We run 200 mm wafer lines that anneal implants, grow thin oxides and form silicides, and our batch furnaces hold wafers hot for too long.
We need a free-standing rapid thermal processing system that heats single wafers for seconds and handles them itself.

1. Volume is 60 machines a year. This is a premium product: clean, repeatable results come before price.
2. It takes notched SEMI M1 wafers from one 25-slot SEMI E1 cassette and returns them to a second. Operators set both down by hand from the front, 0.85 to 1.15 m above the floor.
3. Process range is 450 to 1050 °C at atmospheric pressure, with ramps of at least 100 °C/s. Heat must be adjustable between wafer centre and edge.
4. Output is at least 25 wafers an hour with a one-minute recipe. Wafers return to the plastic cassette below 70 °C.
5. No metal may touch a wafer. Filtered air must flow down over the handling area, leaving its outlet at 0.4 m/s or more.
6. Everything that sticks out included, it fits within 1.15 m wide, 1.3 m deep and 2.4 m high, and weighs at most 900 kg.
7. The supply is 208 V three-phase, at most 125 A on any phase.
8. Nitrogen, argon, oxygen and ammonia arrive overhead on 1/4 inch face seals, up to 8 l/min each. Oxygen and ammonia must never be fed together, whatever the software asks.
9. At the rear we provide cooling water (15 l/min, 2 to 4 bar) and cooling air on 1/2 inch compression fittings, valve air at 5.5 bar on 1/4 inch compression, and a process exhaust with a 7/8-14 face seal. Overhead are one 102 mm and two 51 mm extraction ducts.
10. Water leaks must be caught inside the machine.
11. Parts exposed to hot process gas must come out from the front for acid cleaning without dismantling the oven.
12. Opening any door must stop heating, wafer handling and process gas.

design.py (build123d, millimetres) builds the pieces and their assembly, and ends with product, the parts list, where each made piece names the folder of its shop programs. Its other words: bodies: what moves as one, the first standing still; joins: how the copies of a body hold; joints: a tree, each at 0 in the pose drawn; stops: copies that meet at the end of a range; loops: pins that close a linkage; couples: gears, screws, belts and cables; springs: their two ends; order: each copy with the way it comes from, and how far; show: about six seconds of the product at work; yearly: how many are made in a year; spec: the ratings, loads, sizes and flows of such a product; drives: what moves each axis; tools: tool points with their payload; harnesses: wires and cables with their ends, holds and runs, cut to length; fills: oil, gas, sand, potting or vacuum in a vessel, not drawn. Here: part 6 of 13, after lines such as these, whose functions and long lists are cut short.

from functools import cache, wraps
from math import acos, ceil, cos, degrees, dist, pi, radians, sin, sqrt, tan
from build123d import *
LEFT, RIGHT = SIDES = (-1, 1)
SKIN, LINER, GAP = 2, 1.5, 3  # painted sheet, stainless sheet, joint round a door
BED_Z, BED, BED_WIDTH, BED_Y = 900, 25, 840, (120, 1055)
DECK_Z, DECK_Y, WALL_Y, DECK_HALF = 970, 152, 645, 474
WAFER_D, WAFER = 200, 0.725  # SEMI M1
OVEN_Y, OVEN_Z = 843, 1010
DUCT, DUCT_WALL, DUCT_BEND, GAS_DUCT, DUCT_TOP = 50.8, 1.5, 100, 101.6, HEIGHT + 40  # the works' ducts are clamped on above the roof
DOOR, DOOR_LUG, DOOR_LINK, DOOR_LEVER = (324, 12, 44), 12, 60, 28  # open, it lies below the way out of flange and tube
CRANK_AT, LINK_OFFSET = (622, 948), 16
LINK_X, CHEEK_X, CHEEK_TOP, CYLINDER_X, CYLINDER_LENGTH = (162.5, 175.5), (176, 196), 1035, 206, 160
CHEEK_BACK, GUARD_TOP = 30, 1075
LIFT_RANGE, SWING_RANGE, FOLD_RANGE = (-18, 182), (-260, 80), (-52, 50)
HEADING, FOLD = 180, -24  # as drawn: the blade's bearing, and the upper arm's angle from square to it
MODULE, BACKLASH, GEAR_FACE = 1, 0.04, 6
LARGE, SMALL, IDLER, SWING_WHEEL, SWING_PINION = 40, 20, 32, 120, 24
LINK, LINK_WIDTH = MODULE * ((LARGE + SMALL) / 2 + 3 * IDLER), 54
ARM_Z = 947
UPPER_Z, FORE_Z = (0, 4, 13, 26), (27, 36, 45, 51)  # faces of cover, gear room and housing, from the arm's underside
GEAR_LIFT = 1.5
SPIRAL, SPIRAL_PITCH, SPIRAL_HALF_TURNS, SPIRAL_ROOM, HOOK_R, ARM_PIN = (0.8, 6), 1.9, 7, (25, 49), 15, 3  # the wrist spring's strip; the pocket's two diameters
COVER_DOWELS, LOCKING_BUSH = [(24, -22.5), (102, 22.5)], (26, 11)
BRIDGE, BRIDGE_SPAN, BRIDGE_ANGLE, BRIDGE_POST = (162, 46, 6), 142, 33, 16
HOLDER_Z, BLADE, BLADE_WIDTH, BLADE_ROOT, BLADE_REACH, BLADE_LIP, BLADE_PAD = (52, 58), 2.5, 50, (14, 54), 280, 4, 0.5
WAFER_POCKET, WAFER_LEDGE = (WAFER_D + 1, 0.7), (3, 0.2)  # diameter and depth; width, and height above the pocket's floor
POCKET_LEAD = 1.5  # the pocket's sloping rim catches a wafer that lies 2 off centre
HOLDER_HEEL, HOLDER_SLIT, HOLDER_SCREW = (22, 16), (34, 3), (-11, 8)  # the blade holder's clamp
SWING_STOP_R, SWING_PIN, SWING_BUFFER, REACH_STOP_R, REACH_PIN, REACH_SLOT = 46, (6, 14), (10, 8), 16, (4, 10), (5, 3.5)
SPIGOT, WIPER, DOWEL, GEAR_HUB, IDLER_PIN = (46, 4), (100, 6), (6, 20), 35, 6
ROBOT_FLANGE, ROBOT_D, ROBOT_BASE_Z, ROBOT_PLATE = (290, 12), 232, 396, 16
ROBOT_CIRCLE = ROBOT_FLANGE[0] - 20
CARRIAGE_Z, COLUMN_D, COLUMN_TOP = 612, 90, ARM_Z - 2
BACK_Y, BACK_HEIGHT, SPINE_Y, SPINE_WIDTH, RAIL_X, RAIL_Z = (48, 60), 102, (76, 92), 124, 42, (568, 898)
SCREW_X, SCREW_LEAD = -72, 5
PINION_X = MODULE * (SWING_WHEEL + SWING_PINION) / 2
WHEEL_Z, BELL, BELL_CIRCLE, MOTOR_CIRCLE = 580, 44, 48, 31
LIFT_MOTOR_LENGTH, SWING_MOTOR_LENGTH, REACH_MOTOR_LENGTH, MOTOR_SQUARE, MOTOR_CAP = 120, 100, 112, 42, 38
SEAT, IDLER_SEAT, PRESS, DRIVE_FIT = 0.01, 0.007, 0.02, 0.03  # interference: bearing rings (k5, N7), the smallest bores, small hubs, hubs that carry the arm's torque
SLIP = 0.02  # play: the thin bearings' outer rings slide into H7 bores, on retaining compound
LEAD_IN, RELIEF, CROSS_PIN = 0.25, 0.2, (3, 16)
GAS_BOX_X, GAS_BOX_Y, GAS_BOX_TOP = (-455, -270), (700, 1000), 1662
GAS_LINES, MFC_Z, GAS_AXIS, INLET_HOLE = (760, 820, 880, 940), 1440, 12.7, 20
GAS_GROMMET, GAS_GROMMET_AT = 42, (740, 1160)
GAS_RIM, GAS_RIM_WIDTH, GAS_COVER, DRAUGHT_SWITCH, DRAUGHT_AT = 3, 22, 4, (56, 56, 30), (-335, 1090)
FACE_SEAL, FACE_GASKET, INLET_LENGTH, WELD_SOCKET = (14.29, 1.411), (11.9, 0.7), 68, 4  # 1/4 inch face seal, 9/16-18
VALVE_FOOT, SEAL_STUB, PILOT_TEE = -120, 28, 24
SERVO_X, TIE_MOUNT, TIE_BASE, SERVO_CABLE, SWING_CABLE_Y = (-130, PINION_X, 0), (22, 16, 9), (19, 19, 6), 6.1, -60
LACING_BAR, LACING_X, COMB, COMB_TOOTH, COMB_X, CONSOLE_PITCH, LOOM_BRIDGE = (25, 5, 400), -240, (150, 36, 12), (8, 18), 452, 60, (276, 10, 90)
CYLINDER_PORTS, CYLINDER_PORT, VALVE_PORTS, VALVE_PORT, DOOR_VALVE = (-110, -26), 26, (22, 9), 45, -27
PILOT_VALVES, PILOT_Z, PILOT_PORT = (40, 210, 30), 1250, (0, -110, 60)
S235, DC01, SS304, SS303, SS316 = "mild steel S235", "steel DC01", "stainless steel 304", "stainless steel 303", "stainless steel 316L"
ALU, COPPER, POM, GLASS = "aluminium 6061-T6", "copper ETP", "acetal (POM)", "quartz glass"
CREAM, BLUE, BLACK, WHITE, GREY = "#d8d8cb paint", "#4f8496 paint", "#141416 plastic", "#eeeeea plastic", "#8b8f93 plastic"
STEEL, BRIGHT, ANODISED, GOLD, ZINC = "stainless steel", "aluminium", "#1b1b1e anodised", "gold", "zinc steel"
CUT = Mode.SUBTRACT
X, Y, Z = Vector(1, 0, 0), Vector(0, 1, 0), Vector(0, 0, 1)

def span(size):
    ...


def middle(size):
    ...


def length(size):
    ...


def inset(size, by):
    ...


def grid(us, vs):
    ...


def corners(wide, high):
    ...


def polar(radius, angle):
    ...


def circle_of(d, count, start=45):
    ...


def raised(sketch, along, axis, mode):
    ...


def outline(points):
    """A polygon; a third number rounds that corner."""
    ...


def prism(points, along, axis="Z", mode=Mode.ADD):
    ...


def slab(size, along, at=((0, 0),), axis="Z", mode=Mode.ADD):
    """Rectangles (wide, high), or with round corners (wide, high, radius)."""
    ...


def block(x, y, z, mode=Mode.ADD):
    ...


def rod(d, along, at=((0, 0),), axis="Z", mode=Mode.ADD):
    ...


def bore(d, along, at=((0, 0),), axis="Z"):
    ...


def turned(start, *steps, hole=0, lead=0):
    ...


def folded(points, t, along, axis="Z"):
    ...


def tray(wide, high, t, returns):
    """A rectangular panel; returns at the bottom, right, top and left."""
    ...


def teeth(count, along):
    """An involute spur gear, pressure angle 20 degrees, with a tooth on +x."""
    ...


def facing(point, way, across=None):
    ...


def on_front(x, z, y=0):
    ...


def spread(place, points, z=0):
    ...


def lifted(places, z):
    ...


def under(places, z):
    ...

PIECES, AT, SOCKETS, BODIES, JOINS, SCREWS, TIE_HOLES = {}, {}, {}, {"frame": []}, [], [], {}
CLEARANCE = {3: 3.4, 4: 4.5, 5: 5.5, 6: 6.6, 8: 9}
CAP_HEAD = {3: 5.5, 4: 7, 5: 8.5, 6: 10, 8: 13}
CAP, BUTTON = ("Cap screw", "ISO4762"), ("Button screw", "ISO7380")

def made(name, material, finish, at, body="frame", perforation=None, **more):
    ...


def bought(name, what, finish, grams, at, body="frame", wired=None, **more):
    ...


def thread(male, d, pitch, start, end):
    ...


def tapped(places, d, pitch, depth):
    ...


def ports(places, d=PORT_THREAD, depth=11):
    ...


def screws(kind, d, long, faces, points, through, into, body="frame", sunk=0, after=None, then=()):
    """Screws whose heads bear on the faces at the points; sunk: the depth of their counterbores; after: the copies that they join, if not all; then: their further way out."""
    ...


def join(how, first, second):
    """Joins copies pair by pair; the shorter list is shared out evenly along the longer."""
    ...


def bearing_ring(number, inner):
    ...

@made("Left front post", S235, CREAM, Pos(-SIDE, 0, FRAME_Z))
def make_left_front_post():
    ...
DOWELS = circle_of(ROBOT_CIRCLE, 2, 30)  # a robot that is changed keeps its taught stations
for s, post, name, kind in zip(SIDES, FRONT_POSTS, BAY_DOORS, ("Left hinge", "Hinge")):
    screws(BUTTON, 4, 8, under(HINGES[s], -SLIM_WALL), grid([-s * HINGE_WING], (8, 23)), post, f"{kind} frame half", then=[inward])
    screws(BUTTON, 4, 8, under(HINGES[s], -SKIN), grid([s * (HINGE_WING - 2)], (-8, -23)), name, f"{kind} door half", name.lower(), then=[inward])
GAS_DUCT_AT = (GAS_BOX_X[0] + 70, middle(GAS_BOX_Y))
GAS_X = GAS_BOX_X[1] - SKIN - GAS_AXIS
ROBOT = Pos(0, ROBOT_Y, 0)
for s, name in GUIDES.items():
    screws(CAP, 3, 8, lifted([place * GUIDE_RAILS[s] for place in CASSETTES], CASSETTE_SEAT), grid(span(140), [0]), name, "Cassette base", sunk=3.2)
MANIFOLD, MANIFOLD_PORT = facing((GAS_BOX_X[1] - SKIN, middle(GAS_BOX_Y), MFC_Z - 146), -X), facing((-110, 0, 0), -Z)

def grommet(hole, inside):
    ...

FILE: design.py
screws(BUTTON, 4, 10, lifted(AT["Triac module"], 3), grid([0], span(47.6)), "Triac module", "Triac plate")
screws(BUTTON, 4, 10, lifted(AT["Loom bridge"], SKIN), grid(span(LOOM_BRIDGE[0] + 28), [0]), "Loom bridge", "Triac plate")


# ======== Oven door. In these pieces x points rearward, y up and z to the right.
CRANK = facing((0, *CRANK_AT), X)
DOOR_PIN, LINK_PIVOT = CRANK * Pos(-DOOR_LINK, 0), CRANK * Pos(LINK_OFFSET, LINK_OFFSET)
LEVER_PIN = CRANK * Pos(*polar(DOOR_LEVER, -45), CYLINDER_X)
CYLINDER, CYLINDER_UNIT = LEVER_PIN * Pos(CYLINDER_LENGTH, 0), "air cylinder 32 x 40, double acting, rear eye, rod clevis, two reed switches, pilot check valves in its ports, spring end lock with the rod out"
CRANK_HEIGHT, DOOR_PINS, PIN = CRANK_AT[1] - BED_Z, [(0, 0), (LINK_OFFSET, LINK_OFFSET)], (6, 24)
CHEEKS = ["Left door cheek", "Right door cheek"]
HUBS = [*(CRANK * Pos(0, 0, s * middle(LINK_X)) * Rot(0, 0, 180) for s in SIDES), CRANK * Pos(0, 0, CYLINDER_X) * Rot(0, 0, -45)]
DOOR_SHAFT = -CHEEK_X[1], (10 + SEAT, 2 - LINK_X[0]), (10 - RELIEF, LINK_X[0] - 2), (10 + SEAT, CYLINDER_X + 6)


def link_bar(long, hub, wide, thick):
    rod(hub, thick)
    rod(wide, thick, [(long, 0)])
    angle = degrees(acos((hub - wide) / 2 / long))
    (a, b), (c, d) = polar(hub / 2, angle), polar(wide / 2, angle)
    prism([(a, -b), (long + c, -d), (long + c, d), (a, b)], thick)


def shaft_seat(hub, thick):
    bore(10, thick)
    bore(CROSS_PIN[0], hub + 1, axis="Y")


def door_cheek(s):
    thick, top, foot = length(CHEEK_X), CHEEK_TOP - CRANK_AT[1], 12 - CRANK_HEIGHT
    prism([(-46, -CRANK_HEIGHT), (60, -CRANK_HEIGHT), (60, foot), (CHEEK_BACK, foot, 5), (CHEEK_BACK, top), (0, top), (-16, 30), (-16, foot, 5), (-46, foot)], thick)
    bore(14, thick)
    bore(19 - SEAT, (-s * thick / 2, -s * (thick / 2 - 5)))
    bore(PIN[0], thick, DOOR_PINS[1:])


@made("Oven door", SS316, "#4a4d50 metal", DOOR_PIN, "oven door")
def make_oven_door():
    with BuildPart() as p:
        face, centre = WALL_Y - 0.1 - CRANK_AT[0], OVEN_Z - DOOR_LINK - CRANK_AT[1]
        block((face - DOOR[1], face), (centre - DOOR[2] / 2, centre + DOOR[2] / 2), DOOR[0])
        for s in SIDES:
            lug = (s * (DOOR[0] / 2 - DOOR_LUG), s * DOOR[0] / 2)
            block((-7, face - DOOR[1]), 14, lug)
            bore(PIN[0], lug, DOOR_PINS)
    return p.part


@made("Door shaft", SS303, STEEL, CRANK, "door crank")
def make_door_shaft():
    with BuildPart() as p:
        turned(*DOOR_SHAFT, lead=LEAD_IN)
        with Locations(*[CRANK.inverse() * hub * Rot(90, 0, 0) for hub in HUBS]):
            Cylinder(CROSS_PIN[0] / 2, CROSS_PIN[1], mode=CUT)
    return p.part


@made("Door crank", "phosphor bronze", "nickel", HUBS[:2], "door crank")
def make_door_crank():
    with BuildPart() as p:
        link_bar(DOOR_LINK, 18, 12, length(LINK_X))
        shaft_seat(18, length(LINK_X))
        bore(PIN[0] + 0.05, length(LINK_X), [(DOOR_LINK, 0)])
    return p.part


@made("Door link", "phosphor bronze", "nickel", [LINK_PIVOT * Pos(0, 0, s * middle(LINK_X)) * Rot(0, 0, 180) for s in SIDES], ["left door link", "right door link"])
def make_door_link():
    with BuildPart() as p:
        link_bar(DOOR_LINK, 12, 12, length(LINK_X))
        bore(PIN[0] + 0.05, length(LINK_X), [(0, 0), (DOOR_LINK, 0)])
    return p.part


@made("Door lever", SS303, STEEL, HUBS[2], "door crank")
def make_door_lever():
    with BuildPart() as p:
        link_bar(DOOR_LEVER, 20, 13, 8)
        shaft_seat(20, 8)
        bore(PIN[0] + 0.05, 8, [(DOOR_LEVER, 0)])
    return p.part


@made("Left door cheek", ALU, ANODISED, lifted(CRANK, -middle(CHEEK_X)))
def make_left_door_cheek():
    with BuildPart() as p:
        door_cheek(LEFT)
    return p.part


@made("Right door cheek", ALU, ANODISED, lifted(CRANK, middle(CHEEK_X)))
def make_right_door_cheek():
    with BuildPart() as p:
        door_cheek(RIGHT)
    return p.part


@bought("Door pin", "ISO2338 6x24", None, 0, [DOOR_PIN * Pos(u, v, s * (LINK_X[0] + 0.5) - PIN[1] / 2) for s in SIDES for u, v in DOOR_PINS], "oven door")
def make_door_pin():
    with BuildPart() as p:
        rod(PIN[0], (0, PIN[1]))
    return p.part


@bought("Pivot pin", "ISO2338 6x24", None, 0, [*(LINK_PIVOT * Pos(0, 0, s * (LINK_X[1] - 0.5) - PIN[1] / 2) for s in SIDES), *lifted(CYLINDER, -PIN[1] / 2)])
def make_pivot_pin():
    with BuildPart() as p:
        rod(PIN[0], (0, PIN[1]))
    return p.part


@bought("Cross pin", "ISO2338 3x16", None, 0, [hub * Rot(90, 0, 0) * Pos(0, 0, -CROSS_PIN[1] / 2) for hub in HUBS], "door crank")
def make_cross_pin():
    with BuildPart() as p:
        rod(CROSS_PIN[0], (0, CROSS_PIN[1]))
    return p.part


@bought("Clevis pin", "ISO2338 6x16", None, 0, lifted(LEVER_PIN, -8), "cylinder rod")
def make_clevis_pin():
    with BuildPart() as p:
        rod(PIN[0], (0, 16))
    return p.part


DOOR_BEARINGS = [CRANK * Pos(0, 0, s * (CHEEK_X[0] + 2.5) - 2.5) for s in SIDES]


@bought("Door bearing outer", "BEARING 6800", None, 0, DOOR_BEARINGS)
def make_door_bearing_outer():
    with BuildPart() as p:
        bearing_ring("6800", False)
    return p.part


@bought("Door bearing inner", "BEARING 6800", None, 0, DOOR_BEARINGS, "door crank")
def make_door_bearing_inner():
    with BuildPart() as p:
        bearing_ring("6800", True)
    return p.part


@bought("Cylinder barrel", CYLINDER_UNIT, STEEL, 320, CYLINDER, "cylinder barrel", wired={"reeds": ("lead", facing((-30, 22.5, 0), Y))}, material=SS304)
def make_cylinder_barrel():
    with BuildPart() as p:
        rod(34, (-120, -16), axis="X")
        block((-16, 8), 16, 11.8)
        block((-108, -22), (15.5, 18.5), 4)
        slab((22, 7), 7, [(x, 19) for x in (-97, -33)])  # reed switches
        rod(9, (0, CYLINDER_PORT), grid(CYLINDER_PORTS, [0]))
        rod(14, (0, CYLINDER_PORT - 4), grid(CYLINDER_PORTS, [0]))  # with the valve off, the check valves hold the door where it is
        rod(16, (-28, 0), [(CYLINDER_PORTS[0], 0)])  # the end lock's bolt keeps it shut
        bore(PIN[0] + 0.05, 12)
        bore(10.1, (-120, -40), axis="X")
    return p.part

@bought("Cylinder rod", CYLINDER_UNIT, STEEL, 80, LEVER_PIN, "cylinder rod", material=SS304)
def make_cylinder_rod():
    with BuildPart() as p:
        block((-8, 28), 12, 16)
        rod(10, (28, CYLINDER_LENGTH - 40), axis="X")
        block((-8, 20), 12, 8.4, CUT)
        bore(PIN[0], 16)
    return p.part


CYLINDER_HEIGHT = CYLINDER.position.Z - BED_Z


@made("Cylinder bracket", ALU, ANODISED, CYLINDER)
def make_cylinder_bracket():
    with BuildPart() as p:
        foot = 12 - CYLINDER_HEIGHT
        prism([(-10, -CYLINDER_HEIGHT), (52, -CYLINDER_HEIGHT), (52, foot), (12, foot, 5), (12, 10, 4), (-10, 10, 4)], PIN[1])
        block((-10, 12), (-11, 10), 12, CUT)
        bore(PIN[0], PIN[1])
    return p.part


join("press", "Door pin", "Oven door")
join("press", "Pivot pin", [*CHEEKS, "Cylinder bracket"])
join("press", "Clevis pin", "Cylinder rod")
join("press", ["Door crank", "Door lever", "Door bearing inner", "Cross pin"], "Door shaft")
join("press", "Cross pin", ["Door crank", "Door lever"])
join("press", "Door bearing outer", CHEEKS)

screws(BUTTON, 4, 10, lifted(AT["Lamp guard"], SKIN), grid(span(2 * middle(CHEEK_X)), (BED_Z + 35, CHEEK_TOP - 12)), "Lamp guard", CHEEKS)
screws(CAP, 6, 25, Pos(0, CRANK_AT[0], BED_Z + 12), grid(span(2 * middle(CHEEK_X)), (-34, 48)), CHEEKS, "Bed")
screws(CAP, 6, 25, Pos(CYLINDER_X, CYLINDER.position.Y, BED_Z + 12), grid([0], (25, 43)), "Cylinder bracket", "Bed")


# ======== Robot: lift and swing below the deck, two geared links above it
ROBOT_FOOT, CARRIAGE_FOOT = ROBOT_BASE_Z - ROBOT_PLATE, CARRIAGE_Z - ROBOT_PLATE
LIFT_AXIS, PINION_AXIS = ROBOT * Pos(SCREW_X, 0), ROBOT * Pos(PINION_X, 0)
TIE_RODS, SPINE_SCREWS = grid(span(120), [-80]), grid((-22, 22), [middle(SPINE_Y)])
BELLS = [LIFT_AXIS * Pos(0, 0, ROBOT_FOOT - BELL), ROBOT * Pos(0, 0, WHEEL_Z - BELL)]
SWING_MOTOR, SHAFT_END, SET_SCREW = under(PINION_AXIS, CARRIAGE_Z), BELL - 26, facing((9, 0, 12), X)
RAILS = [ROBOT * on_front(s * RAIL_X, middle(RAIL_Z), SPINE_Y[0]) for s in SIDES]
BLOCKS = [ROBOT * on_front(s * RAIL_X, CARRIAGE_Z + z, SPINE_Y[0]) for s in SIDES for z in (21, BACK_HEIGHT - 21)]
BUFFER_Z = (CARRIAGE_FOOT + LIFT_RANGE[0] - 8, CARRIAGE_Z + LIFT_RANGE[1] + 8)
SWING_PIN_AT, SWING_BUFFER_AT = (polar(SWING_STOP_R, angle) for angle in (-middle(SWING_RANGE), 180))
WHEEL_SCREW, SUN_SCREW = facing((0, -GEAR_HUB / 2, 10), -Y), facing((-GEAR_HUB / 2, 0, -3.2), -X)
GUIDE_UNIT, SCREW_UNIT = "miniature linear guide size 15, rail 330 with two blocks", "ball screw 12 x 5 with flanged nut"
LIFT_UNIT = "servo motor 42, 48 V 100 W, 0.32 N m, with brake and absolute encoder"
SWING_UNIT, REACH_UNIT = (f"servo motor 42, 48 V 50 W, 0.16 N m, absolute encoder, planetary gearbox {ratio}:1" for ratio in (5, 25))


def motor_case(long):
    slab((MOTOR_SQUARE, MOTOR_SQUARE, 5), (25 - long, 0))
    turned(-long, (MOTOR_CAP, 0), (22, 2))
    bore(8.1, (-20, 2))


def set_screw():
    rod(4, (-5, 0))
    prism(circle_of(2.3, 6), (-2, 0), mode=CUT)


@made("Robot flange", ALU, ANODISED, lifted(ROBOT, BED_Z))
def make_robot_flange():
    with BuildPart() as p:
        turned(0, ROBOT_FLANGE, hole=COLUMN_D + 2)
        bore(22 - SEAT, (0, 7), [(SCREW_X, 0)])
        bore(15, (7, 8), [(SCREW_X, 0)])
        bore(WIPER[0], (ROBOT_FLANGE[1] - WIPER[1], ROBOT_FLANGE[1]))
        bore(DOWEL[0] + 0.05, (0, ROBOT_FLANGE[1]), DOWELS)
    return p.part


@bought("Column wiper", "rod wiper 90 x 100 x 6, press-in", "black rubber", 9, lifted(ROBOT, BED_Z + ROBOT_FLANGE[1] - WIPER[1]), material="rubber PU")
def make_column_wiper():
    with BuildPart() as p:
        lip, rim, high = COLUMN_D / 2, WIPER[0] / 2 + 0.1, WIPER[1]  # keeps the lift's dust from the wafers
        revolve(Plane.XZ * outline([(lip + 1.5, 0), (rim, 0), (rim, high), (rim - 1.5, high), (rim - 2, 3), (lip + 0.8, high + 1), (lip, high + 1)]), Axis.Z)
    return p.part


@bought("Robot dowel", "ISO2338 6x20", None, 0, spread(ROBOT, DOWELS, BED_Z + 8 - DOWEL[1]))
def make_robot_dowel():
    with BuildPart() as p:
        rod(DOWEL[0], (0, DOWEL[1]))
    return p.part


@made("Robot base", ALU, BRIGHT, lifted(ROBOT, ROBOT_BASE_Z))
def make_robot_base():
    with BuildPart() as p:
        rod(ROBOT_D - 0.4, (-ROBOT_PLATE, 0))
        bore(22 - SEAT, (-7, 0), [(SCREW_X, 0)])
        bore(15, (-ROBOT_PLATE, 0), [(SCREW_X, 0)])
        slab((24, 60, 11), (-ROBOT_PLATE, 0), [(0, 18), (PINION_X, SWING_CABLE_Y + 18)], mode=CUT)  # cables
    return p.part


@made("Robot spine", ALU, BRIGHT, lifted(ROBOT, ROBOT_BASE_Z), threads=tapped([on_front(0, z - ROBOT_BASE_Z, SPINE_Y[0]) for z in BUFFER_Z], 5, 0.8, length(SPINE_Y)))
def make_robot_spine():
    with BuildPart() as p:
        block(SPINE_WIDTH, SPINE_Y, (0, BED_Z - ROBOT_BASE_Z))
        bore(5, SPINE_Y, [(0, z - ROBOT_BASE_Z) for z in BUFFER_Z], "Y")
    return p.part


@made("Tie rod", SS303, STEEL, spread(ROBOT, TIE_RODS, ROBOT_BASE_Z))
def make_tie_rod():
    with BuildPart() as p:
        rod(16, (0, BED_Z - ROBOT_BASE_Z))
    return p.part


@made("Robot shell", "aluminium 5052-H32", ANODISED, lifted(ROBOT, ROBOT_FOOT))
def make_robot_shell():
    with BuildPart() as p:
        turned(0, (ROBOT_D + 2 * SKIN, BED_Z - ROBOT_FOOT - 1), hole=ROBOT_D)
    return p.part


@bought("Lift rail", GUIDE_UNIT, STEEL, 330, RAILS, material="bearing steel 100Cr6")
def make_lift_rail():
    with BuildPart() as p:
        block(15, length(RAIL_Z), (0, 10))
        slab((3, 2), length(RAIL_Z), grid(span(15), [7]), "Y", CUT)
    return p.part


@bought("Lift block", GUIDE_UNIT, STEEL, 60, BLOCKS, "carriage", material="bearing steel 100Cr6")
def make_lift_block():
    with BuildPart() as p:
        block(32, 42, (4, 16))
        block(15.1, 42, (4, 10.05), CUT)
        slab((2.8, 1.9), 42, grid(span(15), [7]), "Y")
    return p.part


@bought("Lift buffer", "urethane buffer 16 x 13, M5 stud", "black rubber", 6, [ROBOT * on_front(0, z, SPINE_Y[0]) for z in BUFFER_Z], material="rubber PU", threads=[thread(True, 5, 0.8, 0, -8)])
def make_lift_buffer():
    with BuildPart() as p:
        turned(-8, (5, 0), (16, 13))
    return p.part


@made("Carriage", ALU, BRIGHT, lifted(ROBOT, CARRIAGE_Z), "carriage", threads=tapped(under(Pos(*SWING_BUFFER_AT), -ROBOT_PLATE), 4, 0.7, 10))
def make_carriage():
    with BuildPart() as p:
        half = [(96, -BACK_Y[0], 8), (96, BACK_Y[1], 8), (12, BACK_Y[1], 5), (12, SPINE_Y[0] - 2, 2)]
        prism(half + [(-u, v, r) for u, v, r in half[::-1]], (-ROBOT_PLATE, 0))
        for d, x in ((SPIGOT[0], 0), (22.1, PINION_X), (24.1, SCREW_X)):
            bore(d, (-ROBOT_PLATE, 0), [(x, 0)])
        bore(4, (-ROBOT_PLATE, 12 - ROBOT_PLATE), [SWING_BUFFER_AT])
    return p.part


@bought("Swing buffer", "urethane buffer 10 x 8, M4 stud", "black rubber", 3, under(ROBOT * Pos(*SWING_BUFFER_AT), CARRIAGE_FOOT), "carriage", material="rubber PU", threads=[thread(True, 4, 0.7, 0, -8)])
def make_swing_buffer():
    with BuildPart() as p:
        turned(-8, (4, 0), SWING_BUFFER)
    return p.part


@made("Carriage back", ALU, BRIGHT, lifted(ROBOT, CARRIAGE_Z), "carriage")
def make_carriage_back():
    with BuildPart() as p:
        block(SPINE_WIDTH, BACK_Y, (0, BACK_HEIGHT))
    return p.part


@made("Column", ALU, ANODISED, lifted(ROBOT, CARRIAGE_Z), "carriage")
def make_column():
    with BuildPart() as p:
        high = COLUMN_TOP - CARRIAGE_Z
        turned(-SPIGOT[1], (SPIGOT[0] - 0.05, 0), (COLUMN_D, high), hole=32)
        bore(37 + SLIP, (-SPIGOT[1], 7))
        bore(37 + SLIP, (high - 7, high))
    return p.part


@bought("Ball screw", SCREW_UNIT, STEEL, 450, lifted(LIFT_AXIS, ROBOT_BASE_Z), "ball screw", material="bearing steel 100Cr6")
def make_ball_screw():
    with BuildPart() as p:
        turned(-ROBOT_PLATE - SHAFT_END, (8, 0), (12, BED_Z - ROBOT_BASE_Z), (8, BED_Z - ROBOT_BASE_Z + 7))
    return p.part


@bought("Ball nut", SCREW_UNIT, STEEL, 130, lifted(LIFT_AXIS, CARRIAGE_Z), "carriage", material="bearing steel 100Cr6")
def make_ball_nut():
    with BuildPart() as p:
        turned(-20, (24, 0), (42, 8), hole=12.1)
    return p.part


SCREW_BEARINGS = [LIFT_AXIS * Pos(0, 0, z) for z in (ROBOT_BASE_Z - 7, BED_Z)]


@bought("Screw bearing outer", "BEARING 608", None, 0, SCREW_BEARINGS)
def make_screw_bearing_outer():
    with BuildPart() as p:
        bearing_ring("608", False)
    return p.part


@bought("Screw bearing inner", "BEARING 608", None, 0, SCREW_BEARINGS, "ball screw")
def make_screw_bearing_inner():
    with BuildPart() as p:
        bearing_ring("608", True)
    return p.part


@made("Motor bell", ALU, BRIGHT, BELLS[0])
def make_motor_bell():
    with BuildPart() as p:
        turned(0, (58, BELL), hole=22.1)
        bore(38, (6, BELL))
        slab((14, 26, 6), 58, [(0, 25)], "Y", CUT)  # for the coupling's key
    return p.part


@made("Motor bridge", ALU, BRIGHT, BELLS[1] * Rot(0, 0, BRIDGE_ANGLE), "carriage")
def make_motor_bridge():
    with BuildPart() as p:
        slab((*BRIDGE[:2], 20), (0, BRIDGE[2]))  # the reach motor hangs on the carriage, so that no swing twists its cable
        bore(22.1, (0, BRIDGE[2]))
    return p.part


@made("Bridge post", SS303, STEEL, spread(AT["Motor bridge"][0], grid(span(BRIDGE_SPAN), [0]), BRIDGE[2]), "carriage")
def make_bridge_post():
    with BuildPart() as p:
        rod(BRIDGE_POST, (0, CARRIAGE_FOOT - WHEEL_Z + BELL - BRIDGE[2]))
    return p.part


@bought("Coupling", "bellows clamp coupling 25 x 30, bores 8 and 8", BRIGHT, 32, lifted(BELLS, 10), ["ball screw", "upper arm"], material=ALU)
def make_coupling():
    with BuildPart() as p:
        turned(0, (25, 30), hole=8)
    return p.part


@bought("Lift motor", LIFT_UNIT, BLACK, 720, BELLS[0], material=ALU)
def make_lift_motor():
    with BuildPart() as p:
        motor_case(LIFT_MOTOR_LENGTH)
    return p.part


@bought("Lift motor shaft", LIFT_UNIT, STEEL, 18, BELLS[0], "ball screw", material="steel C45")
def make_lift_motor_shaft():
    with BuildPart() as p:
        rod(8, (-20, 25))
    return p.part


@bought("Swing motor", SWING_UNIT, BLACK, 680, SWING_MOTOR, "carriage", material=ALU)
def make_swing_motor():
    with BuildPart() as p:
        motor_case(SWING_MOTOR_LENGTH)
    return p.part


@bought("Swing motor shaft", SWING_UNIT, STEEL, 18, SWING_MOTOR, "swing pinion", material="steel C45")
def make_swing_motor_shaft():
    with BuildPart() as p:
        rod(8, (-20, 25))
    return p.part


@bought("Reach motor", REACH_UNIT, BLACK, 780, BELLS[1], "carriage", material=ALU)
def make_reach_motor():
    with BuildPart() as p:
        motor_case(REACH_MOTOR_LENGTH)
    return p.part


@bought("Reach motor shaft", REACH_UNIT, STEEL, 18, BELLS[1], "upper arm", material="steel C45")
def make_reach_motor_shaft():
    with BuildPart() as p:
        rod(8, (-20, 25))
    return p.part


@made("Swing pinion", SS303, STEEL, PINION_AXIS * Pos(0, 0, WHEEL_Z) * Rot(0, 0, 180 / SWING_PINION), "swing pinion", threads=tapped([SET_SCREW], 4, 0.7, 5))
def make_swing_pinion():
    with BuildPart() as p:
        teeth(SWING_PINION, (0, GEAR_FACE))
        rod(18, (GEAR_FACE, 24))
        bore(8, (0, 24))
        ports([SET_SCREW], 4, 9)
    return p.part


@bought("Pinion set screw", "ISO4026 M4x5", None, 0, AT["Swing pinion"][0] * SET_SCREW, "swing pinion")
def make_pinion_set_screw():
    with BuildPart() as p:
        set_screw()
    return p.part


@made("Swing wheel", "phosphor bronze", "bronze", lifted(ROBOT, WHEEL_Z), "turret", threads=tapped([WHEEL_SCREW], 4, 0.7, 5))
def make_swing_wheel():
    with BuildPart() as p:
        teeth(SWING_WHEEL, (0, GEAR_FACE))
        turned(GEAR_FACE, (GEAR_HUB, 14), (28.5, CARRIAGE_Z - WHEEL_Z))
        bore(25, (0, CARRIAGE_Z - WHEEL_Z))
        bore(SWING_PIN[0], (0, GEAR_FACE), [SWING_PIN_AT])
        ports([WHEEL_SCREW], 4, 9)
    return p.part


@bought("Swing stop pin", "ISO2338 6x14", None, 0, ROBOT * Pos(*SWING_PIN_AT, WHEEL_Z), "turret")
def make_swing_stop_pin():
    with BuildPart() as p:
        turned(0, SWING_PIN)
    return p.part


UPPER_GEARS, FORE_GEARS = UPPER_Z[1] + GEAR_LIFT, FORE_Z[1] + GEAR_LIFT
SUN_TOP = ARM_Z + UPPER_GEARS + GEAR_FACE
UPPER = ROBOT * Pos(0, 0, ARM_Z) * Rot(0, 0, HEADING + 90 - FOLD)
FOREARM = UPPER * Pos(LINK, 0) * Rot(0, 0, 2 * FOLD - 180)
HAND = FOREARM * Pos(LINK, 0) * Rot(0, 0, 90 - FOLD)
SWING_TUBE = 0, (25 + SEAT, CARRIAGE_Z + 10 - WHEEL_Z), (25 - RELIEF, COLUMN_TOP - 10 - WHEEL_Z), (25 + SEAT, SUN_TOP - WHEEL_Z)
REACH_SHAFT = -SHAFT_END, (8, -2), (12 + SEAT, 8), (12 - RELIEF, SUN_TOP - 8 - WHEEL_Z), (12 + SEAT, SUN_TOP - WHEEL_Z), (12 - SLIP, ARM_Z + UPPER_Z[3] - WHEEL_Z)


@made("Swing tube", SS303, STEEL, lifted(ROBOT, WHEEL_Z), "turret")
def make_swing_tube():
    with BuildPart() as p:
        high = SUN_TOP - WHEEL_Z
        turned(*SWING_TUBE, hole=16, lead=LEAD_IN)
        bore(21 + SLIP, (0, 5))
        bore(21 + SLIP, (high - 5, high))
    return p.part


@made("Reach shaft", SS303, STEEL, lifted(ROBOT, WHEEL_Z), "upper arm")
def make_reach_shaft():
    with BuildPart() as p:
        turned(*REACH_SHAFT, lead=LEAD_IN)
    return p.part


SWING_BEARINGS = [ROBOT * Pos(0, 0, z) for z in (CARRIAGE_Z, COLUMN_TOP - 7)]
ARM_BEARINGS = [place * Pos(0, 0, z) for place, heights in ((ROBOT, (WHEEL_Z, SUN_TOP - 5)), (FOREARM, (UPPER_Z[2], UPPER_Z[3] - 5)), (HAND, (FORE_Z[1] - 5, FORE_Z[2]))) for z in heights]
UPPER_IDLERS, FORE_IDLERS = ([(MODULE * ((first + IDLER) / 2 + k * IDLER), 0) for k in range(3)] for first in (LARGE, SMALL))
IDLERS = spread(UPPER, UPPER_IDLERS, UPPER_GEARS) + spread(FOREARM, FORE_IDLERS, FORE_GEARS)
IDLER_BODIES, CARRIERS = [f"idler {k + 1}" for k in range(6)], ["upper arm"] * 3 + ["forearm"] * 3


@bought("Swing bearing outer", "BEARING 6805", None, 0, SWING_BEARINGS, "carriage")
def make_swing_bearing_outer():
    with BuildPart() as p:
        bearing_ring("6805", False)
    return p.part


@bought("Swing bearing inner", "BEARING 6805", None, 0, SWING_BEARINGS, "turret")
def make_swing_bearing_inner():
    with BuildPart() as p:
        bearing_ring("6805", True)
    return p.part


@bought("Arm bearing outer", "BEARING 6801", None, 0, ARM_BEARINGS, [body for body in ("turret", "upper arm", "forearm") for _ in SIDES])
def make_arm_bearing_outer():
    with BuildPart() as p:
        bearing_ring("6801", False)
    return p.part


@bought("Arm bearing inner", "BEARING 6801", None, 0, ARM_BEARINGS, [body for body in ("upper arm", "forearm", "hand") for _ in SIDES])
def make_arm_bearing_inner():
    with BuildPart() as p:
        bearing_ring("6801", True)
    return p.part


@bought("Idler bearing outer", "BEARING 626", None, 0, IDLERS, IDLER_BODIES)
def make_idler_bearing_outer():
    with BuildPart() as p:
        bearing_ring("626", False)
    return p.part


@bought("Idler bearing inner", "BEARING 626", None, 0, IDLERS, CARRIERS)
def make_idler_bearing_inner():
    with BuildPart() as p:
        bearing_ring("626", True)
    return p.part


# A spiral spring, wound up 0.36 to 0.64 of a turn between forearm and wrist gear, turns the hand one way with 0.25 to 0.44 N m. That torque runs back
# through both gear trains, the swing gears and both gearboxes to the motors, so that every mesh always bears on the same flank.
HOOK = ARM_PIN + SPIRAL[0]
SPIRAL_RADII = [HOOK_R + HOOK / 2 + SPIRAL_PITCH * k / 2 for k in range(SPIRAL_HALF_TURNS + 1)]
SPIRAL_ANCHOR, SPIRAL_FLOOR = (LINK - SPIRAL_RADII[-1] - HOOK / 2, 0), FORE_Z[1] - SPIRAL[1]


def link_shape(wide, along, mode=Mode.ADD):
    with BuildSketch() as shape, Locations((LINK / 2, 0)):
        SlotCenterToCenter(LINK, wide)
    raised(shape.sketch, along, "Z", mode)


def gear_room(along, large_at):
    link_shape(MODULE * IDLER + 4, along, CUT)
    bore(MODULE * LARGE + 4, along, [(large_at, 0)])


@made("Upper arm", ALU, ANODISED, UPPER, "upper arm")
def make_upper_arm():
    with BuildPart() as p:
        _, foot, roof, top = UPPER_Z
        link_shape(LINK_WIDTH, (foot, top))
        gear_room((foot, roof - 1), 0)
        rod(9, (roof - GEAR_LIFT, roof), UPPER_IDLERS)
        bore(IDLER_PIN, (foot, top - 3), UPPER_IDLERS)
        rod(14.5, (roof - GEAR_LIFT, roof))
        bore(12, (foot, top))
        bore(LOCKING_BUSH[0], (top - LOCKING_BUSH[1], top))
        bore(ARM_PIN, (foot, foot + 8), COVER_DOWELS)
        bore(18, (foot, top), [(LINK, 0)])
        bore(21 + SLIP, (roof, top), [(LINK, 0)])  # both elbow bearings
        bore(REACH_PIN[0], (top - 8, top), [(LINK + REACH_STOP_R, 0)])
    return p.part


@bought("Locking bush", "keyless locking bush 12 x 26 x 11, three screws, 20 N m", STEEL, 32, lifted(UPPER, UPPER_Z[3] - LOCKING_BUSH[1]), "upper arm", material=SS304)
def make_locking_bush():
    with BuildPart() as p:
        d, high = LOCKING_BUSH  # clamps the arm on the reach shaft at any heading, with no thrust on the bearings
        turned(0, (d, high - 3), hole=12 - SLIP)
        block(0.8, (0, d), (0, high), CUT)
        rod(CAP_HEAD[3], (0, high), circle_of(19, 3))
        for u, v in circle_of(19, 3):
            prism([(u + a, v + b) for a, b in circle_of(2.9, 6)], (high - 2, high), mode=CUT)
    return p.part


@made("Elbow spacer", SS303, STEEL, lifted(FOREARM, UPPER_Z[2] + 5), "upper arm")
def make_elbow_spacer():
    with BuildPart() as p:
        turned(0, (20.9, length(UPPER_Z[2:]) - 10), hole=18)
    return p.part


@bought("Reach stop pin", "ISO2338 4x10", None, 0, UPPER * Pos(LINK + REACH_STOP_R, 0, UPPER_Z[3] - 6), "upper arm")
def make_reach_stop_pin():
    with BuildPart() as p:
        turned(0, REACH_PIN)
    return p.part


@made("Upper arm cover", ALU, ANODISED, UPPER, "upper arm")
def make_upper_arm_cover():
    with BuildPart() as p:
        link_shape(LINK_WIDTH, UPPER_Z[:2])
        bore(MODULE * LARGE + 4, UPPER_Z[:2])
        bore(6, UPPER_Z[:2], [(LINK, 0)])
        bore(ARM_PIN, UPPER_Z[:2], COVER_DOWELS)
    return p.part


@made("Forearm", ALU, ANODISED, FOREARM, "forearm")
def make_forearm():
    with BuildPart() as p:
        foot, floor, top, _ = FORE_Z
        link_shape(LINK_WIDTH, (foot, top))
        gear_room((floor, top), LINK)
        rod(9, (floor, floor + GEAR_LIFT), FORE_IDLERS)
        bore(IDLER_PIN, (foot, top), FORE_IDLERS)
        bore(13, (foot, floor))
        bore(21 + SLIP, (floor - 5, floor), [(LINK, 0)])
        bore(17, (floor - 6, floor), [(LINK, 0)])
        with BuildSketch(Plane.XY.offset(SPIRAL_FLOOR)):  # the spring lies round the lower bearing
            with Locations((LINK, 0)):
                Circle(SPIRAL_ROOM[1] / 2)
                Circle(SPIRAL_ROOM[0] / 2, mode=CUT)
            with Locations((SPIRAL_ANCHOR[0] + 2, 0)):
                Circle(5.5)
        extrude(amount=top - SPIRAL_FLOOR, mode=CUT)
        bore(ARM_PIN, (foot, floor), [SPIRAL_ANCHOR])
        bore(ARM_PIN, (top - 8, top), COVER_DOWELS)
        play = degrees((REACH_SLOT[0] - REACH_PIN[0]) / 2 / REACH_STOP_R)
        first, last = inset([180 - 2 * fold for fold in FOLD_RANGE[::-1]], play)
        with BuildSketch(Plane.XY.offset(foot)):  # its ends stop the reach
            with BuildLine(mode=Mode.PRIVATE) as track:
                CenterArc((0, 0), REACH_STOP_R, first, last - first)
            SlotArc(track.wire(), REACH_SLOT[0])
        extrude(amount=REACH_SLOT[1], mode=CUT)
    return p.part


@made("Forearm cover", ALU, "#55585c anodised", FOREARM, "forearm")
def make_forearm_cover():
    with BuildPart() as p:
        link_shape(LINK_WIDTH, FORE_Z[2:])
        bore(17, FORE_Z[2:], [(LINK, 0)])
        bore(ARM_PIN, FORE_Z[2:], COVER_DOWELS)  # reamed in one set-up with the bearing's seat
        bore(21 + SLIP, (FORE_Z[2], FORE_Z[2] + 5), [(LINK, 0)])
    return p.part


@bought("Arm pin", "ISO2338 3x10", None, 0, [*spread(UPPER, COVER_DOWELS), *spread(FOREARM, COVER_DOWELS, FORE_Z[2] - 6), FOREARM * Pos(*SPIRAL_ANCHOR, FORE_Z[0])], CARRIERS[1:])
def make_arm_pin():
    with BuildPart() as p:
        rod(ARM_PIN, (0, 10))
    return p.part


@bought("Spring pin", "ISO2338 3x12", None, 0, FOREARM * Pos(LINK + HOOK_R, 0, FORE_GEARS + GEAR_FACE - 12), "hand")
def make_spring_pin():
    with BuildPart() as p:
        rod(ARM_PIN, (0, 12))
    return p.part


@bought("Wrist spring", "spiral torsion spring 48, strip 6 x 0.8, two hooks, 110 N mm a radian, fitted at 300 N mm", STEEL, 17, FOREARM * Pos(LINK, 0, SPIRAL_FLOOR + 0.5), "forearm", material="stainless spring steel 301")
def make_wrist_spring():
    """Wound up 0.36 of a turn with the arm folded and 0.64 at full reach (440 N mm, 690 MPa); it would be solid at 1.15."""
    with BuildPart() as p:
        crossings = [HOOK_R - HOOK / 2, *(r * (-1) ** k for k, r in enumerate(SPIRAL_RADII)), -SPIRAL_RADII[-1] - HOOK]
        with BuildSketch():
            with BuildLine():
                for k, ends in enumerate(zip(crossings, crossings[1:])):
                    ThreePointArc((ends[0], 0), (middle(ends), -length(ends) / 2 * (-1) ** k), (ends[1], 0))
            trace(line_width=SPIRAL[0])
        extrude(amount=SPIRAL[1], dir=Z)
    return p.part


@made("Sun gear", SS303, STEEL, lifted(UPPER, UPPER_GEARS), "turret", threads=tapped([SUN_SCREW], 4, 0.7, 5))
def make_sun_gear():
    with BuildPart() as p:
        hub = COLUMN_TOP + GEAR_FACE - SUN_TOP
        teeth(LARGE, (0, GEAR_FACE))
        turned(hub, (28.5, hub + 1), (GEAR_HUB, 0))
        bore(25, (hub, GEAR_FACE))
        ports([SUN_SCREW], 4, 9)
    return p.part


@bought("Hub set screw", "ISO4026 M4x5", None, 0, [AT["Swing wheel"][0] * WHEEL_SCREW, AT["Sun gear"][0] * SUN_SCREW], "turret")
def make_hub_set_screw():
    with BuildPart() as p:
        set_screw()
    return p.part


MESHED = [place * Rot(0, 0, 180 / IDLER * (k % 3 != 1)) for k, place in enumerate(IDLERS)]
IDLER_COPIES, END_IDLERS = ["Idler-1", "Middle idler-1", "Idler-2", "Idler-3", "Middle idler-2", "Idler-4"], (0, 2, 3, 5)


def idler():
    """Bronze and stainless steel run in turn, on a film of PFPE grease."""
    teeth(IDLER, (0, GEAR_FACE))
    bore(19 + SLIP, (0, GEAR_FACE))


@made("Idler", "phosphor bronze", "bronze", [MESHED[k] for k in END_IDLERS], [IDLER_BODIES[k] for k in END_IDLERS])
def make_idler():
    with BuildPart() as p:
        idler()
    return p.part


@made("Middle idler", SS303, STEEL, MESHED[1::3], IDLER_BODIES[1::3])
def make_middle_idler():
    with BuildPart() as p:
        idler()
    return p.part


@made("Idler pin", SS303, STEEL, IDLERS[:3] + under(IDLERS[3:], GEAR_FACE), CARRIERS)
def make_idler_pin():
    with BuildPart() as p:
        turned(-1, (9, 0), (IDLER_PIN + IDLER_SEAT, 15), lead=LEAD_IN)
    return p.part


@made("Elbow gear", SS303, STEEL, UPPER * Pos(LINK, 0, UPPER_GEARS), "forearm")
def make_elbow_gear():
    with BuildPart() as p:
        teeth(SMALL, (0, GEAR_FACE))
        rod(14.5, (GEAR_FACE, GEAR_FACE + GEAR_LIFT))
        bore(10, (0, GEAR_FACE + GEAR_LIFT))
    return p.part


@made("Elbow shaft", SS303, STEEL, FOREARM, "forearm")
def make_elbow_shaft():
    with BuildPart() as p:
        turned(UPPER_GEARS, (10 + DRIVE_FIT, UPPER_Z[2]), (12 + SEAT, UPPER_Z[3]), (14.8, FORE_Z[0]), (13 + DRIVE_FIT, FORE_Z[1]), hole=6.5, lead=LEAD_IN)
    return p.part


@made("Elbow post", SS303, STEEL, FOREARM, "upper arm")
def make_elbow_post():
    with BuildPart() as p:
        turned(-2, (10, 0), (6 + PRESS, FORE_GEARS + GEAR_FACE), lead=LEAD_IN)
    return p.part


@made("Post gear", SS303, STEEL, lifted(FOREARM, FORE_GEARS), "upper arm")
def make_post_gear():
    with BuildPart() as p:
        teeth(SMALL, (0, GEAR_FACE))
        bore(6, (0, GEAR_FACE))
    return p.part


@made("Wrist gear", SS303, STEEL, FOREARM * Pos(LINK, 0, FORE_GEARS), "hand")
def make_wrist_gear():
    with BuildPart() as p:
        teeth(LARGE, (0, GEAR_FACE))
        bore(14, (0, GEAR_FACE))
        bore(ARM_PIN, (0, GEAR_FACE), [(HOOK_R, 0)])
    return p.part


@made("Wrist shaft", SS303, STEEL, HAND, "hand")
def make_wrist_shaft():
    with BuildPart() as p:
        turned(FORE_Z[1] - 5, (12 + SEAT, FORE_Z[1]), (14 + DRIVE_FIT, FORE_Z[2]), (12 + SEAT, HOLDER_Z[0]), (10 - SLIP, HOLDER_Z[1]), lead=LEAD_IN)
    return p.part


BLADE_TOP = HOLDER_Z[1] + BLADE
WAFER_Z = BLADE_TOP - WAFER_POCKET[1]


@made("Blade holder", ALU, "#8e9092 anodised", HAND, "hand")
def make_blade_holder():
    with BuildPart() as p:
        (heel, half), (slit_end, slit), (screw_x, seat) = HOLDER_HEEL, HOLDER_SLIT, HOLDER_SCREW  # slides onto the wrist shaft, and is clamped with the blade in line with the reach
        prism([(-heel, -half, 8), (BLADE_ROOT[1], -BLADE_WIDTH / 2, 3), (BLADE_ROOT[1], BLADE_WIDTH / 2, 3), (screw_x + 6, half + 2, 2), (screw_x + 6, seat, 2), (-heel, seat, 3)], HOLDER_Z)
        bore(10, HOLDER_Z)
        block((-heel, slit_end), slit, HOLDER_Z, CUT)
        bore(slit, HOLDER_Z, [(slit_end, 0)])
        bore(CLEARANCE[3], (0, seat), [(screw_x, middle(HOLDER_Z))], "Y")
    return p.part


@made("Blade", "ceramic Al2O3", "#e9e5da plastic", lifted(HAND, HOLDER_Z[1]), "hand")
def make_blade():
    with BuildPart() as p:
        (d, deep), centre = WAFER_POCKET, [(BLADE_REACH, 0)]
        tip = BLADE_REACH + d / 2 + BLADE_LIP
        slab((tip - BLADE_ROOT[0], BLADE_WIDTH, 4), (0, BLADE), [(middle((BLADE_ROOT[0], tip)), 0)])
        slab((120, 24, 11), (0, BLADE), [(tip, 0)], mode=CUT)  # passes a station's far pin
        with Locations((BLADE_REACH, 0, BLADE - deep / 2)):
            Cone(d / 2, d / 2 + POCKET_LEAD, deep, rotation=(0, 0, 90), mode=CUT)  # takes a SEMI M1 wafer, and touches only its rim
        bore(d - 2 * WAFER_LEDGE[0], (BLADE - deep - WAFER_LEDGE[1], BLADE), centre)
    return p.part


@made("Blade pad", "rubber FKM", "black rubber", HAND * Pos(middle(BLADE_ROOT), 0, BLADE_TOP), "hand")
def make_blade_pad():
    with BuildPart() as p:
        slab((length(BLADE_ROOT), BLADE_WIDTH, 4), (0, BLADE_PAD))
    return p.part


@made("Blade clamp", ALU, ANODISED, lifted(AT["Blade pad"], 0.8 * BLADE_PAD), "hand")
def make_blade_clamp():
    with BuildPart() as p:
        slab((length(BLADE_ROOT), BLADE_WIDTH, 4), (0, 4))
    return p.part


@bought("Wafer", "silicon wafer 200, SEMI M1", "#3f6fae plastic", 53, HAND * Pos(BLADE_REACH, 0, WAFER_Z), "hand", material="crystal silicon", prop=True)
def make_wafer():
    with BuildPart() as p:
        rod(WAFER_D, (0, WAFER))
        prism([(WAFER_D / 2 - 1, 0), (WAFER_D / 2 + 1, -2), (WAFER_D / 2 + 1, 2)], (0, WAFER), mode=CUT)
    return p.part


for first, second in (("Screw bearing outer", ["Robot base", "Robot flange"]), ("Screw bearing inner", "Ball screw"),
                      (["Swing bearing inner", "Swing wheel", "Sun gear"], "Swing tube"),
                      ("Arm pin", ["Upper arm"] * 2 + ["Forearm"] * 3), ("Spring pin", "Wrist gear"), ("Arm bearing inner", ["Reach shaft", "Elbow shaft", "Wrist shaft"]),
                      ("Idler bearing inner", "Idler pin"), ("Idler pin", ["Upper arm", "Forearm"]),
                      ("Elbow shaft", ["Elbow gear", "Forearm"]), ("Elbow post", ["Post gear", "Upper arm cover"]), ("Wrist shaft", "Wrist gear"),
                      ("Column wiper", "Robot flange"), ("Robot dowel", "Bed"), ("Swing stop pin", "Swing wheel"), ("Reach stop pin", "Upper arm")):
    join("press", first, second)
join("clamp", "Coupling", ["Ball screw", "Lift motor shaft", "Reach shaft", "Reach motor shaft"])
join("clamp", "Locking bush", ["Reach shaft", "Upper arm"])
join("clamp", "Blade holder", "Wrist shaft")
for rings, seats in (("Swing bearing outer", "Column"), ("Idler bearing outer", IDLER_COPIES), ("Arm bearing outer", ["Swing tube", "Swing tube", "Upper arm", "Upper arm", "Forearm", "Forearm cover"])):
    join("glue", rings, seats)  # retaining compound; the wrist's sets while a jig holds the hand level
join("rests", "Wafer", "Blade")
screws(BUTTON, 3, 10, under(UPPER, 0), grid((40, 115), span(LINK_WIDTH - 9)), "Upper arm cover", "Upper arm", "upper arm")
screws(CAP, 3, 8, lifted(FOREARM, FORE_Z[3]), grid((10, 90), span(LINK_WIDTH - 9)), "Forearm cover", "Forearm", "forearm", sunk=3.2)
screws(CAP, 3, 16, HAND * facing((*HOLDER_SCREW, middle(HOLDER_Z)), Y), [(0, 0)], [], "Blade holder", "hand")
screws(BUTTON, 4, 12, lifted(AT["Blade clamp"], 4), corners(24, 26), ["Blade clamp", "Blade pad", "Blade"], "Blade holder", "hand")
screws(CAP, 6, 25, lifted(ROBOT, BED_Z + ROBOT_FLANGE[1]), circle_of(ROBOT_CIRCLE, 6, 0), "Robot flange", "Bed", then=[lambda place: Z.cross(place.position - ROBOT.position) * 0.3])  # in under the arm
screws(CAP, 6, 25, lifted(ROBOT, BED_Z + ROBOT_FLANGE[1]), TIE_RODS + SPINE_SCREWS, "Robot flange", ["Tie rod", "Robot spine"])
screws(CAP, 6, 30, under(spread(ROBOT, TIE_RODS + SPINE_SCREWS), ROBOT_FOOT), [(0, 0)], "Robot base", ["Tie rod", "Robot spine"])
screws(BUTTON, 4, 10, [ROBOT * Rot(0, 0, angle) * facing((ROBOT_D / 2 + SKIN, 0, ROBOT_FOOT + ROBOT_PLATE / 2), X) for angle in (30, 150, 270)], [(0, 0)], "Robot shell", "Robot base")
screws(CAP, 3, 12, lifted(RAILS, 10), grid([0], (5, 85, 125)), "Lift rail", "Robot spine", sunk=4.5)
screws(CAP, 3, 12, lifted(RAILS, 10), [(0, -155)], "Lift rail", "Robot spine", sunk=4.5, then=[lambda place: X * 5 * place.position.X])
screws(CAP, 3, 16, lifted(BLOCKS, SPINE_Y[0] - BACK_Y[0]), corners(25, 20), "Carriage back", "Lift block", "carriage")
screws(CAP, 5, 25, under(ROBOT, CARRIAGE_FOOT), grid((-RAIL_X, 0, RAIL_X), [-middle(BACK_Y)]), "Carriage", "Carriage back", "carriage")
screws(CAP, 5, 25, under(ROBOT, CARRIAGE_FOOT), circle_of(72, 4), "Carriage", "Column", "carriage")
screws(CAP, 4, 16, lifted(AT["Ball nut"], 8), circle_of(33, 4), "Ball nut", "Carriage", "carriage")
screws(CAP, 4, 25, lifted(LIFT_AXIS, ROBOT_BASE_Z), circle_of(BELL_CIRCLE, 4), "Robot base", "Motor bell")
screws(CAP, 6, 70, under(AT["Bridge post"], -BRIDGE[2]), [(0, 0)], ["Motor bridge", "Bridge post"], "Carriage", "carriage")
screws(CAP, 3, 12, lifted(BELLS[0], 6), circle_of(MOTOR_CIRCLE, 4), "Motor bell", "Lift motor", after=["Lift motor"])
screws(CAP, 3, 12, lifted(BELLS[1], BRIDGE[2]), circle_of(MOTOR_CIRCLE, 4), "Motor bridge", "Reach motor", "carriage")
screws(CAP, 3, 16, lifted(SWING_MOTOR, ROBOT_PLATE), circle_of(MOTOR_CIRCLE, 4), "Carriage", "Swing motor", "carriage", sunk=6)


# ======== Gas box: gas runs down through inlet valve, filter, flow controller and valve into the manifold
STICKS = [facing((GAS_BOX_X[1] - SKIN, y, MFC_Z), -X) for y in GAS_LINES]
MFC_END, SEAL_DEPTH, ON_AXIS = 62, 12.7, [(0, GAS_AXIS)]
SEAL_FLOOR = MFC_END + FACE_GASKET[1]
FILTER_ENDS = (SEAL_FLOOR - SEAL_DEPTH, SEAL_FLOOR - SEAL_DEPTH + 84)
GASKET_Z = [MFC_Z + z for z in (-SEAL_FLOOR, MFC_END, FILTER_ENDS[1] - SEAL_DEPTH)]
BOX_MOUTH, BOX_FACE = facing((GAS_BOX_X[0], middle(GAS_BOX_Y), middle((BED_Z, GAS_BOX_TOP))), -X), (length(GAS_BOX_Y), GAS_BOX_TOP - BED_Z)


def face_seals(male, *ends):
    return [thread(male, *FACE_SEAL, (0, start, GAS_AXIS), (0, start + s * SEAL_DEPTH, GAS_AXIS)) for start, s in ends]

@made("Gas box", SS304, STEEL, facing((GAS_BOX_X[1], middle(GAS_BOX_Y), BED_Z), X))
def make_gas_box():
    with BuildPart() as p:
        high = GAS_BOX_TOP - BED_Z
        tray(length(GAS_BOX_Y), (0, high), SKIN, (length(GAS_BOX_X),) * 4)
        bore(GAS_DUCT - 2 * DUCT_WALL, (high - SKIN, high), [(0, GAS_DUCT_AT[0] - GAS_BOX_X[1])], "Y")
        bore(INLET_HOLE, (high - SKIN, high), [(y - middle(GAS_BOX_Y), GAS_X - GAS_BOX_X[1]) for y in GAS_LINES], "Y")
        bore(30, (-SKIN, 0), [(110, MANIFOLD.position.Z - BED_Z)])  # the outlet is welded through here
        bore(GAS_GROMMET, (-SKIN, 0), [(GAS_GROMMET_AT[0] - middle(GAS_BOX_Y), GAS_GROMMET_AT[1] - BED_Z)])
        bore(10, (-SKIN, 0), [(y - middle(GAS_BOX_Y), PILOT_Z - BED_Z) for y in GAS_LINES])
        bore(6.5, (-length(GAS_BOX_Y) / 2, 0), [(DRAUGHT_AT[1] - BED_Z, DRAUGHT_AT[0] - GAS_BOX_X[1])], "X")
    return p.part


@made("Gas box rim", SS304, STEEL, BOX_MOUTH)
def make_gas_box_rim():
    with BuildPart() as p:
        slab((*BOX_FACE, 3), (0, GAS_RIM))
        slab((*(side - 2 * GAS_RIM_WIDTH for side in BOX_FACE), 5), (0, GAS_RIM), mode=CUT)
    return p.part


@made("Gas box cover", "PC", "clear", lifted(BOX_MOUTH, GAS_RIM))
def make_gas_box_cover():
    with BuildPart() as p:
        slab((*(side - 12 for side in BOX_FACE), 5), (0, GAS_COVER))
        slab((90, 10, 4.5), (0, GAS_COVER), grid(span(110), (-320, -300, -280)), mode=CUT)  # the exhaust draws air in here, and up past every joint
    return p.part


@bought("Draught switch", "differential pressure switch, closes at 50 Pa, 24 V 1 A, rear probe", GREY, 110, on_front(*DRAUGHT_AT, GAS_BOX_Y[0]),
        wired={"lead": ("lead", facing((DRAUGHT_SWITCH[0] / 2, 0, 15), X))}, material="PC")
def make_draught_switch():
    with BuildPart() as p:
        cased(*DRAUGHT_SWITCH)
        turned(-12, (6, 0), hole=3)
    return p.part


@bought("Gas box grommet", "open grommet for a 42 hole in 2 sheet", "black rubber", 5, facing((GAS_BOX_X[1], *GAS_GROMMET_AT), X), material="rubber EPDM")
def make_gas_box_grommet():
    with BuildPart() as p:
        grommet(GAS_GROMMET, GAS_GROMMET - 4)
    return p.part


@made("Gas box foot", SS304, STEEL, Pos(GAS_BOX_X[1], middle(GAS_BOX_Y), BED_Z))
def make_gas_box_foot():
    with BuildPart() as p:
        folded([(0, 80), (0, 0), (32, 0)], 3, length(GAS_BOX_Y) - 20, "Y")
    return p.part


@made("Gas duct", SS304, STEEL, Pos(*GAS_DUCT_AT, GAS_BOX_TOP))
def make_gas_duct():
    with BuildPart() as p:
        turned(0, (GAS_DUCT, DUCT_TOP - GAS_BOX_TOP), hole=GAS_DUCT - 2 * DUCT_WALL)
    return p.part


@bought("Flow controller", "mass flow controller 10 slm, 24 V, 1/4 inch face seals", STEEL, 900, STICKS, wired={"socket": ("D-sub 9", facing((0, 38, 100), Y))}, material=SS316, threads=face_seals(True, (-MFC_END, 1), (MFC_END, -1)))
def make_flow_controller():
    with BuildPart() as p:
        block(28, 80, (0, 25))
        block(26, 76, (25, 125))
        rod(FACE_SEAL[0], 2 * MFC_END, ON_AXIS, "Y")
        bore(4.6, 2 * MFC_END, ON_AXIS, "Y")
    return p.part


@bought("Gas filter", "in-line gas filter 3 nm, 1/4 inch female face seals", STEEL, 140, STICKS, material=SS316, threads=face_seals(False, (FILTER_ENDS[0], 1), (FILTER_ENDS[1], -1)))
def make_gas_filter():
    with BuildPart() as p:
        rod(22, FILTER_ENDS, ON_AXIS, "Y")
        bore(4.6, FILTER_ENDS, ON_AXIS, "Y")
        for end, s in zip(FILTER_ENDS, (1, -1)):
            bore(FACE_SEAL[0], (end, end + s * SEAL_DEPTH), ON_AXIS, "Y")
    return p.part


@bought("Gas valve", "air-opened diaphragm valve, normally closed, 1/4 inch female face seals, with a tee for its pilot air", STEEL, 310, STICKS, material=SS316,
        wired={"hose": ("fitting", facing(PILOT_PORT, -Y)), "tee": ("fitting", facing((PILOT_TEE, -66, PILOT_PORT[2]), Y))}, threads=face_seals(False, (-SEAL_FLOOR, 1), (VALVE_FOOT, 1)))
def make_gas_valve():
    with BuildPart() as p:
        block(26, (-98, -72), (1, 25))
        rod(34, (25, 82), [(0, -85)])
        rod(9, (PILOT_PORT[1], -85), [PILOT_PORT[::2]], "Y")
        slab((10, 10), (0, PILOT_TEE + 5), [(-85, PILOT_PORT[2])], "X")
        rod(9, (-85, -66), [(PILOT_TEE, PILOT_PORT[2])], "Y")
        rod(19, (VALVE_FOOT, SEAL_DEPTH - SEAL_FLOOR), ON_AXIS, "Y")
        bore(4.6, (VALVE_FOOT, 0), ON_AXIS, "Y")
        for along in ((-SEAL_FLOOR, 0), (VALVE_FOOT, VALVE_FOOT + SEAL_DEPTH)):
            bore(FACE_SEAL[0], along, ON_AXIS, "Y")
    return p.part


INLET_PILOT = (GAS_AXIS - PILOT_PORT[2], -PILOT_TEE, 12)
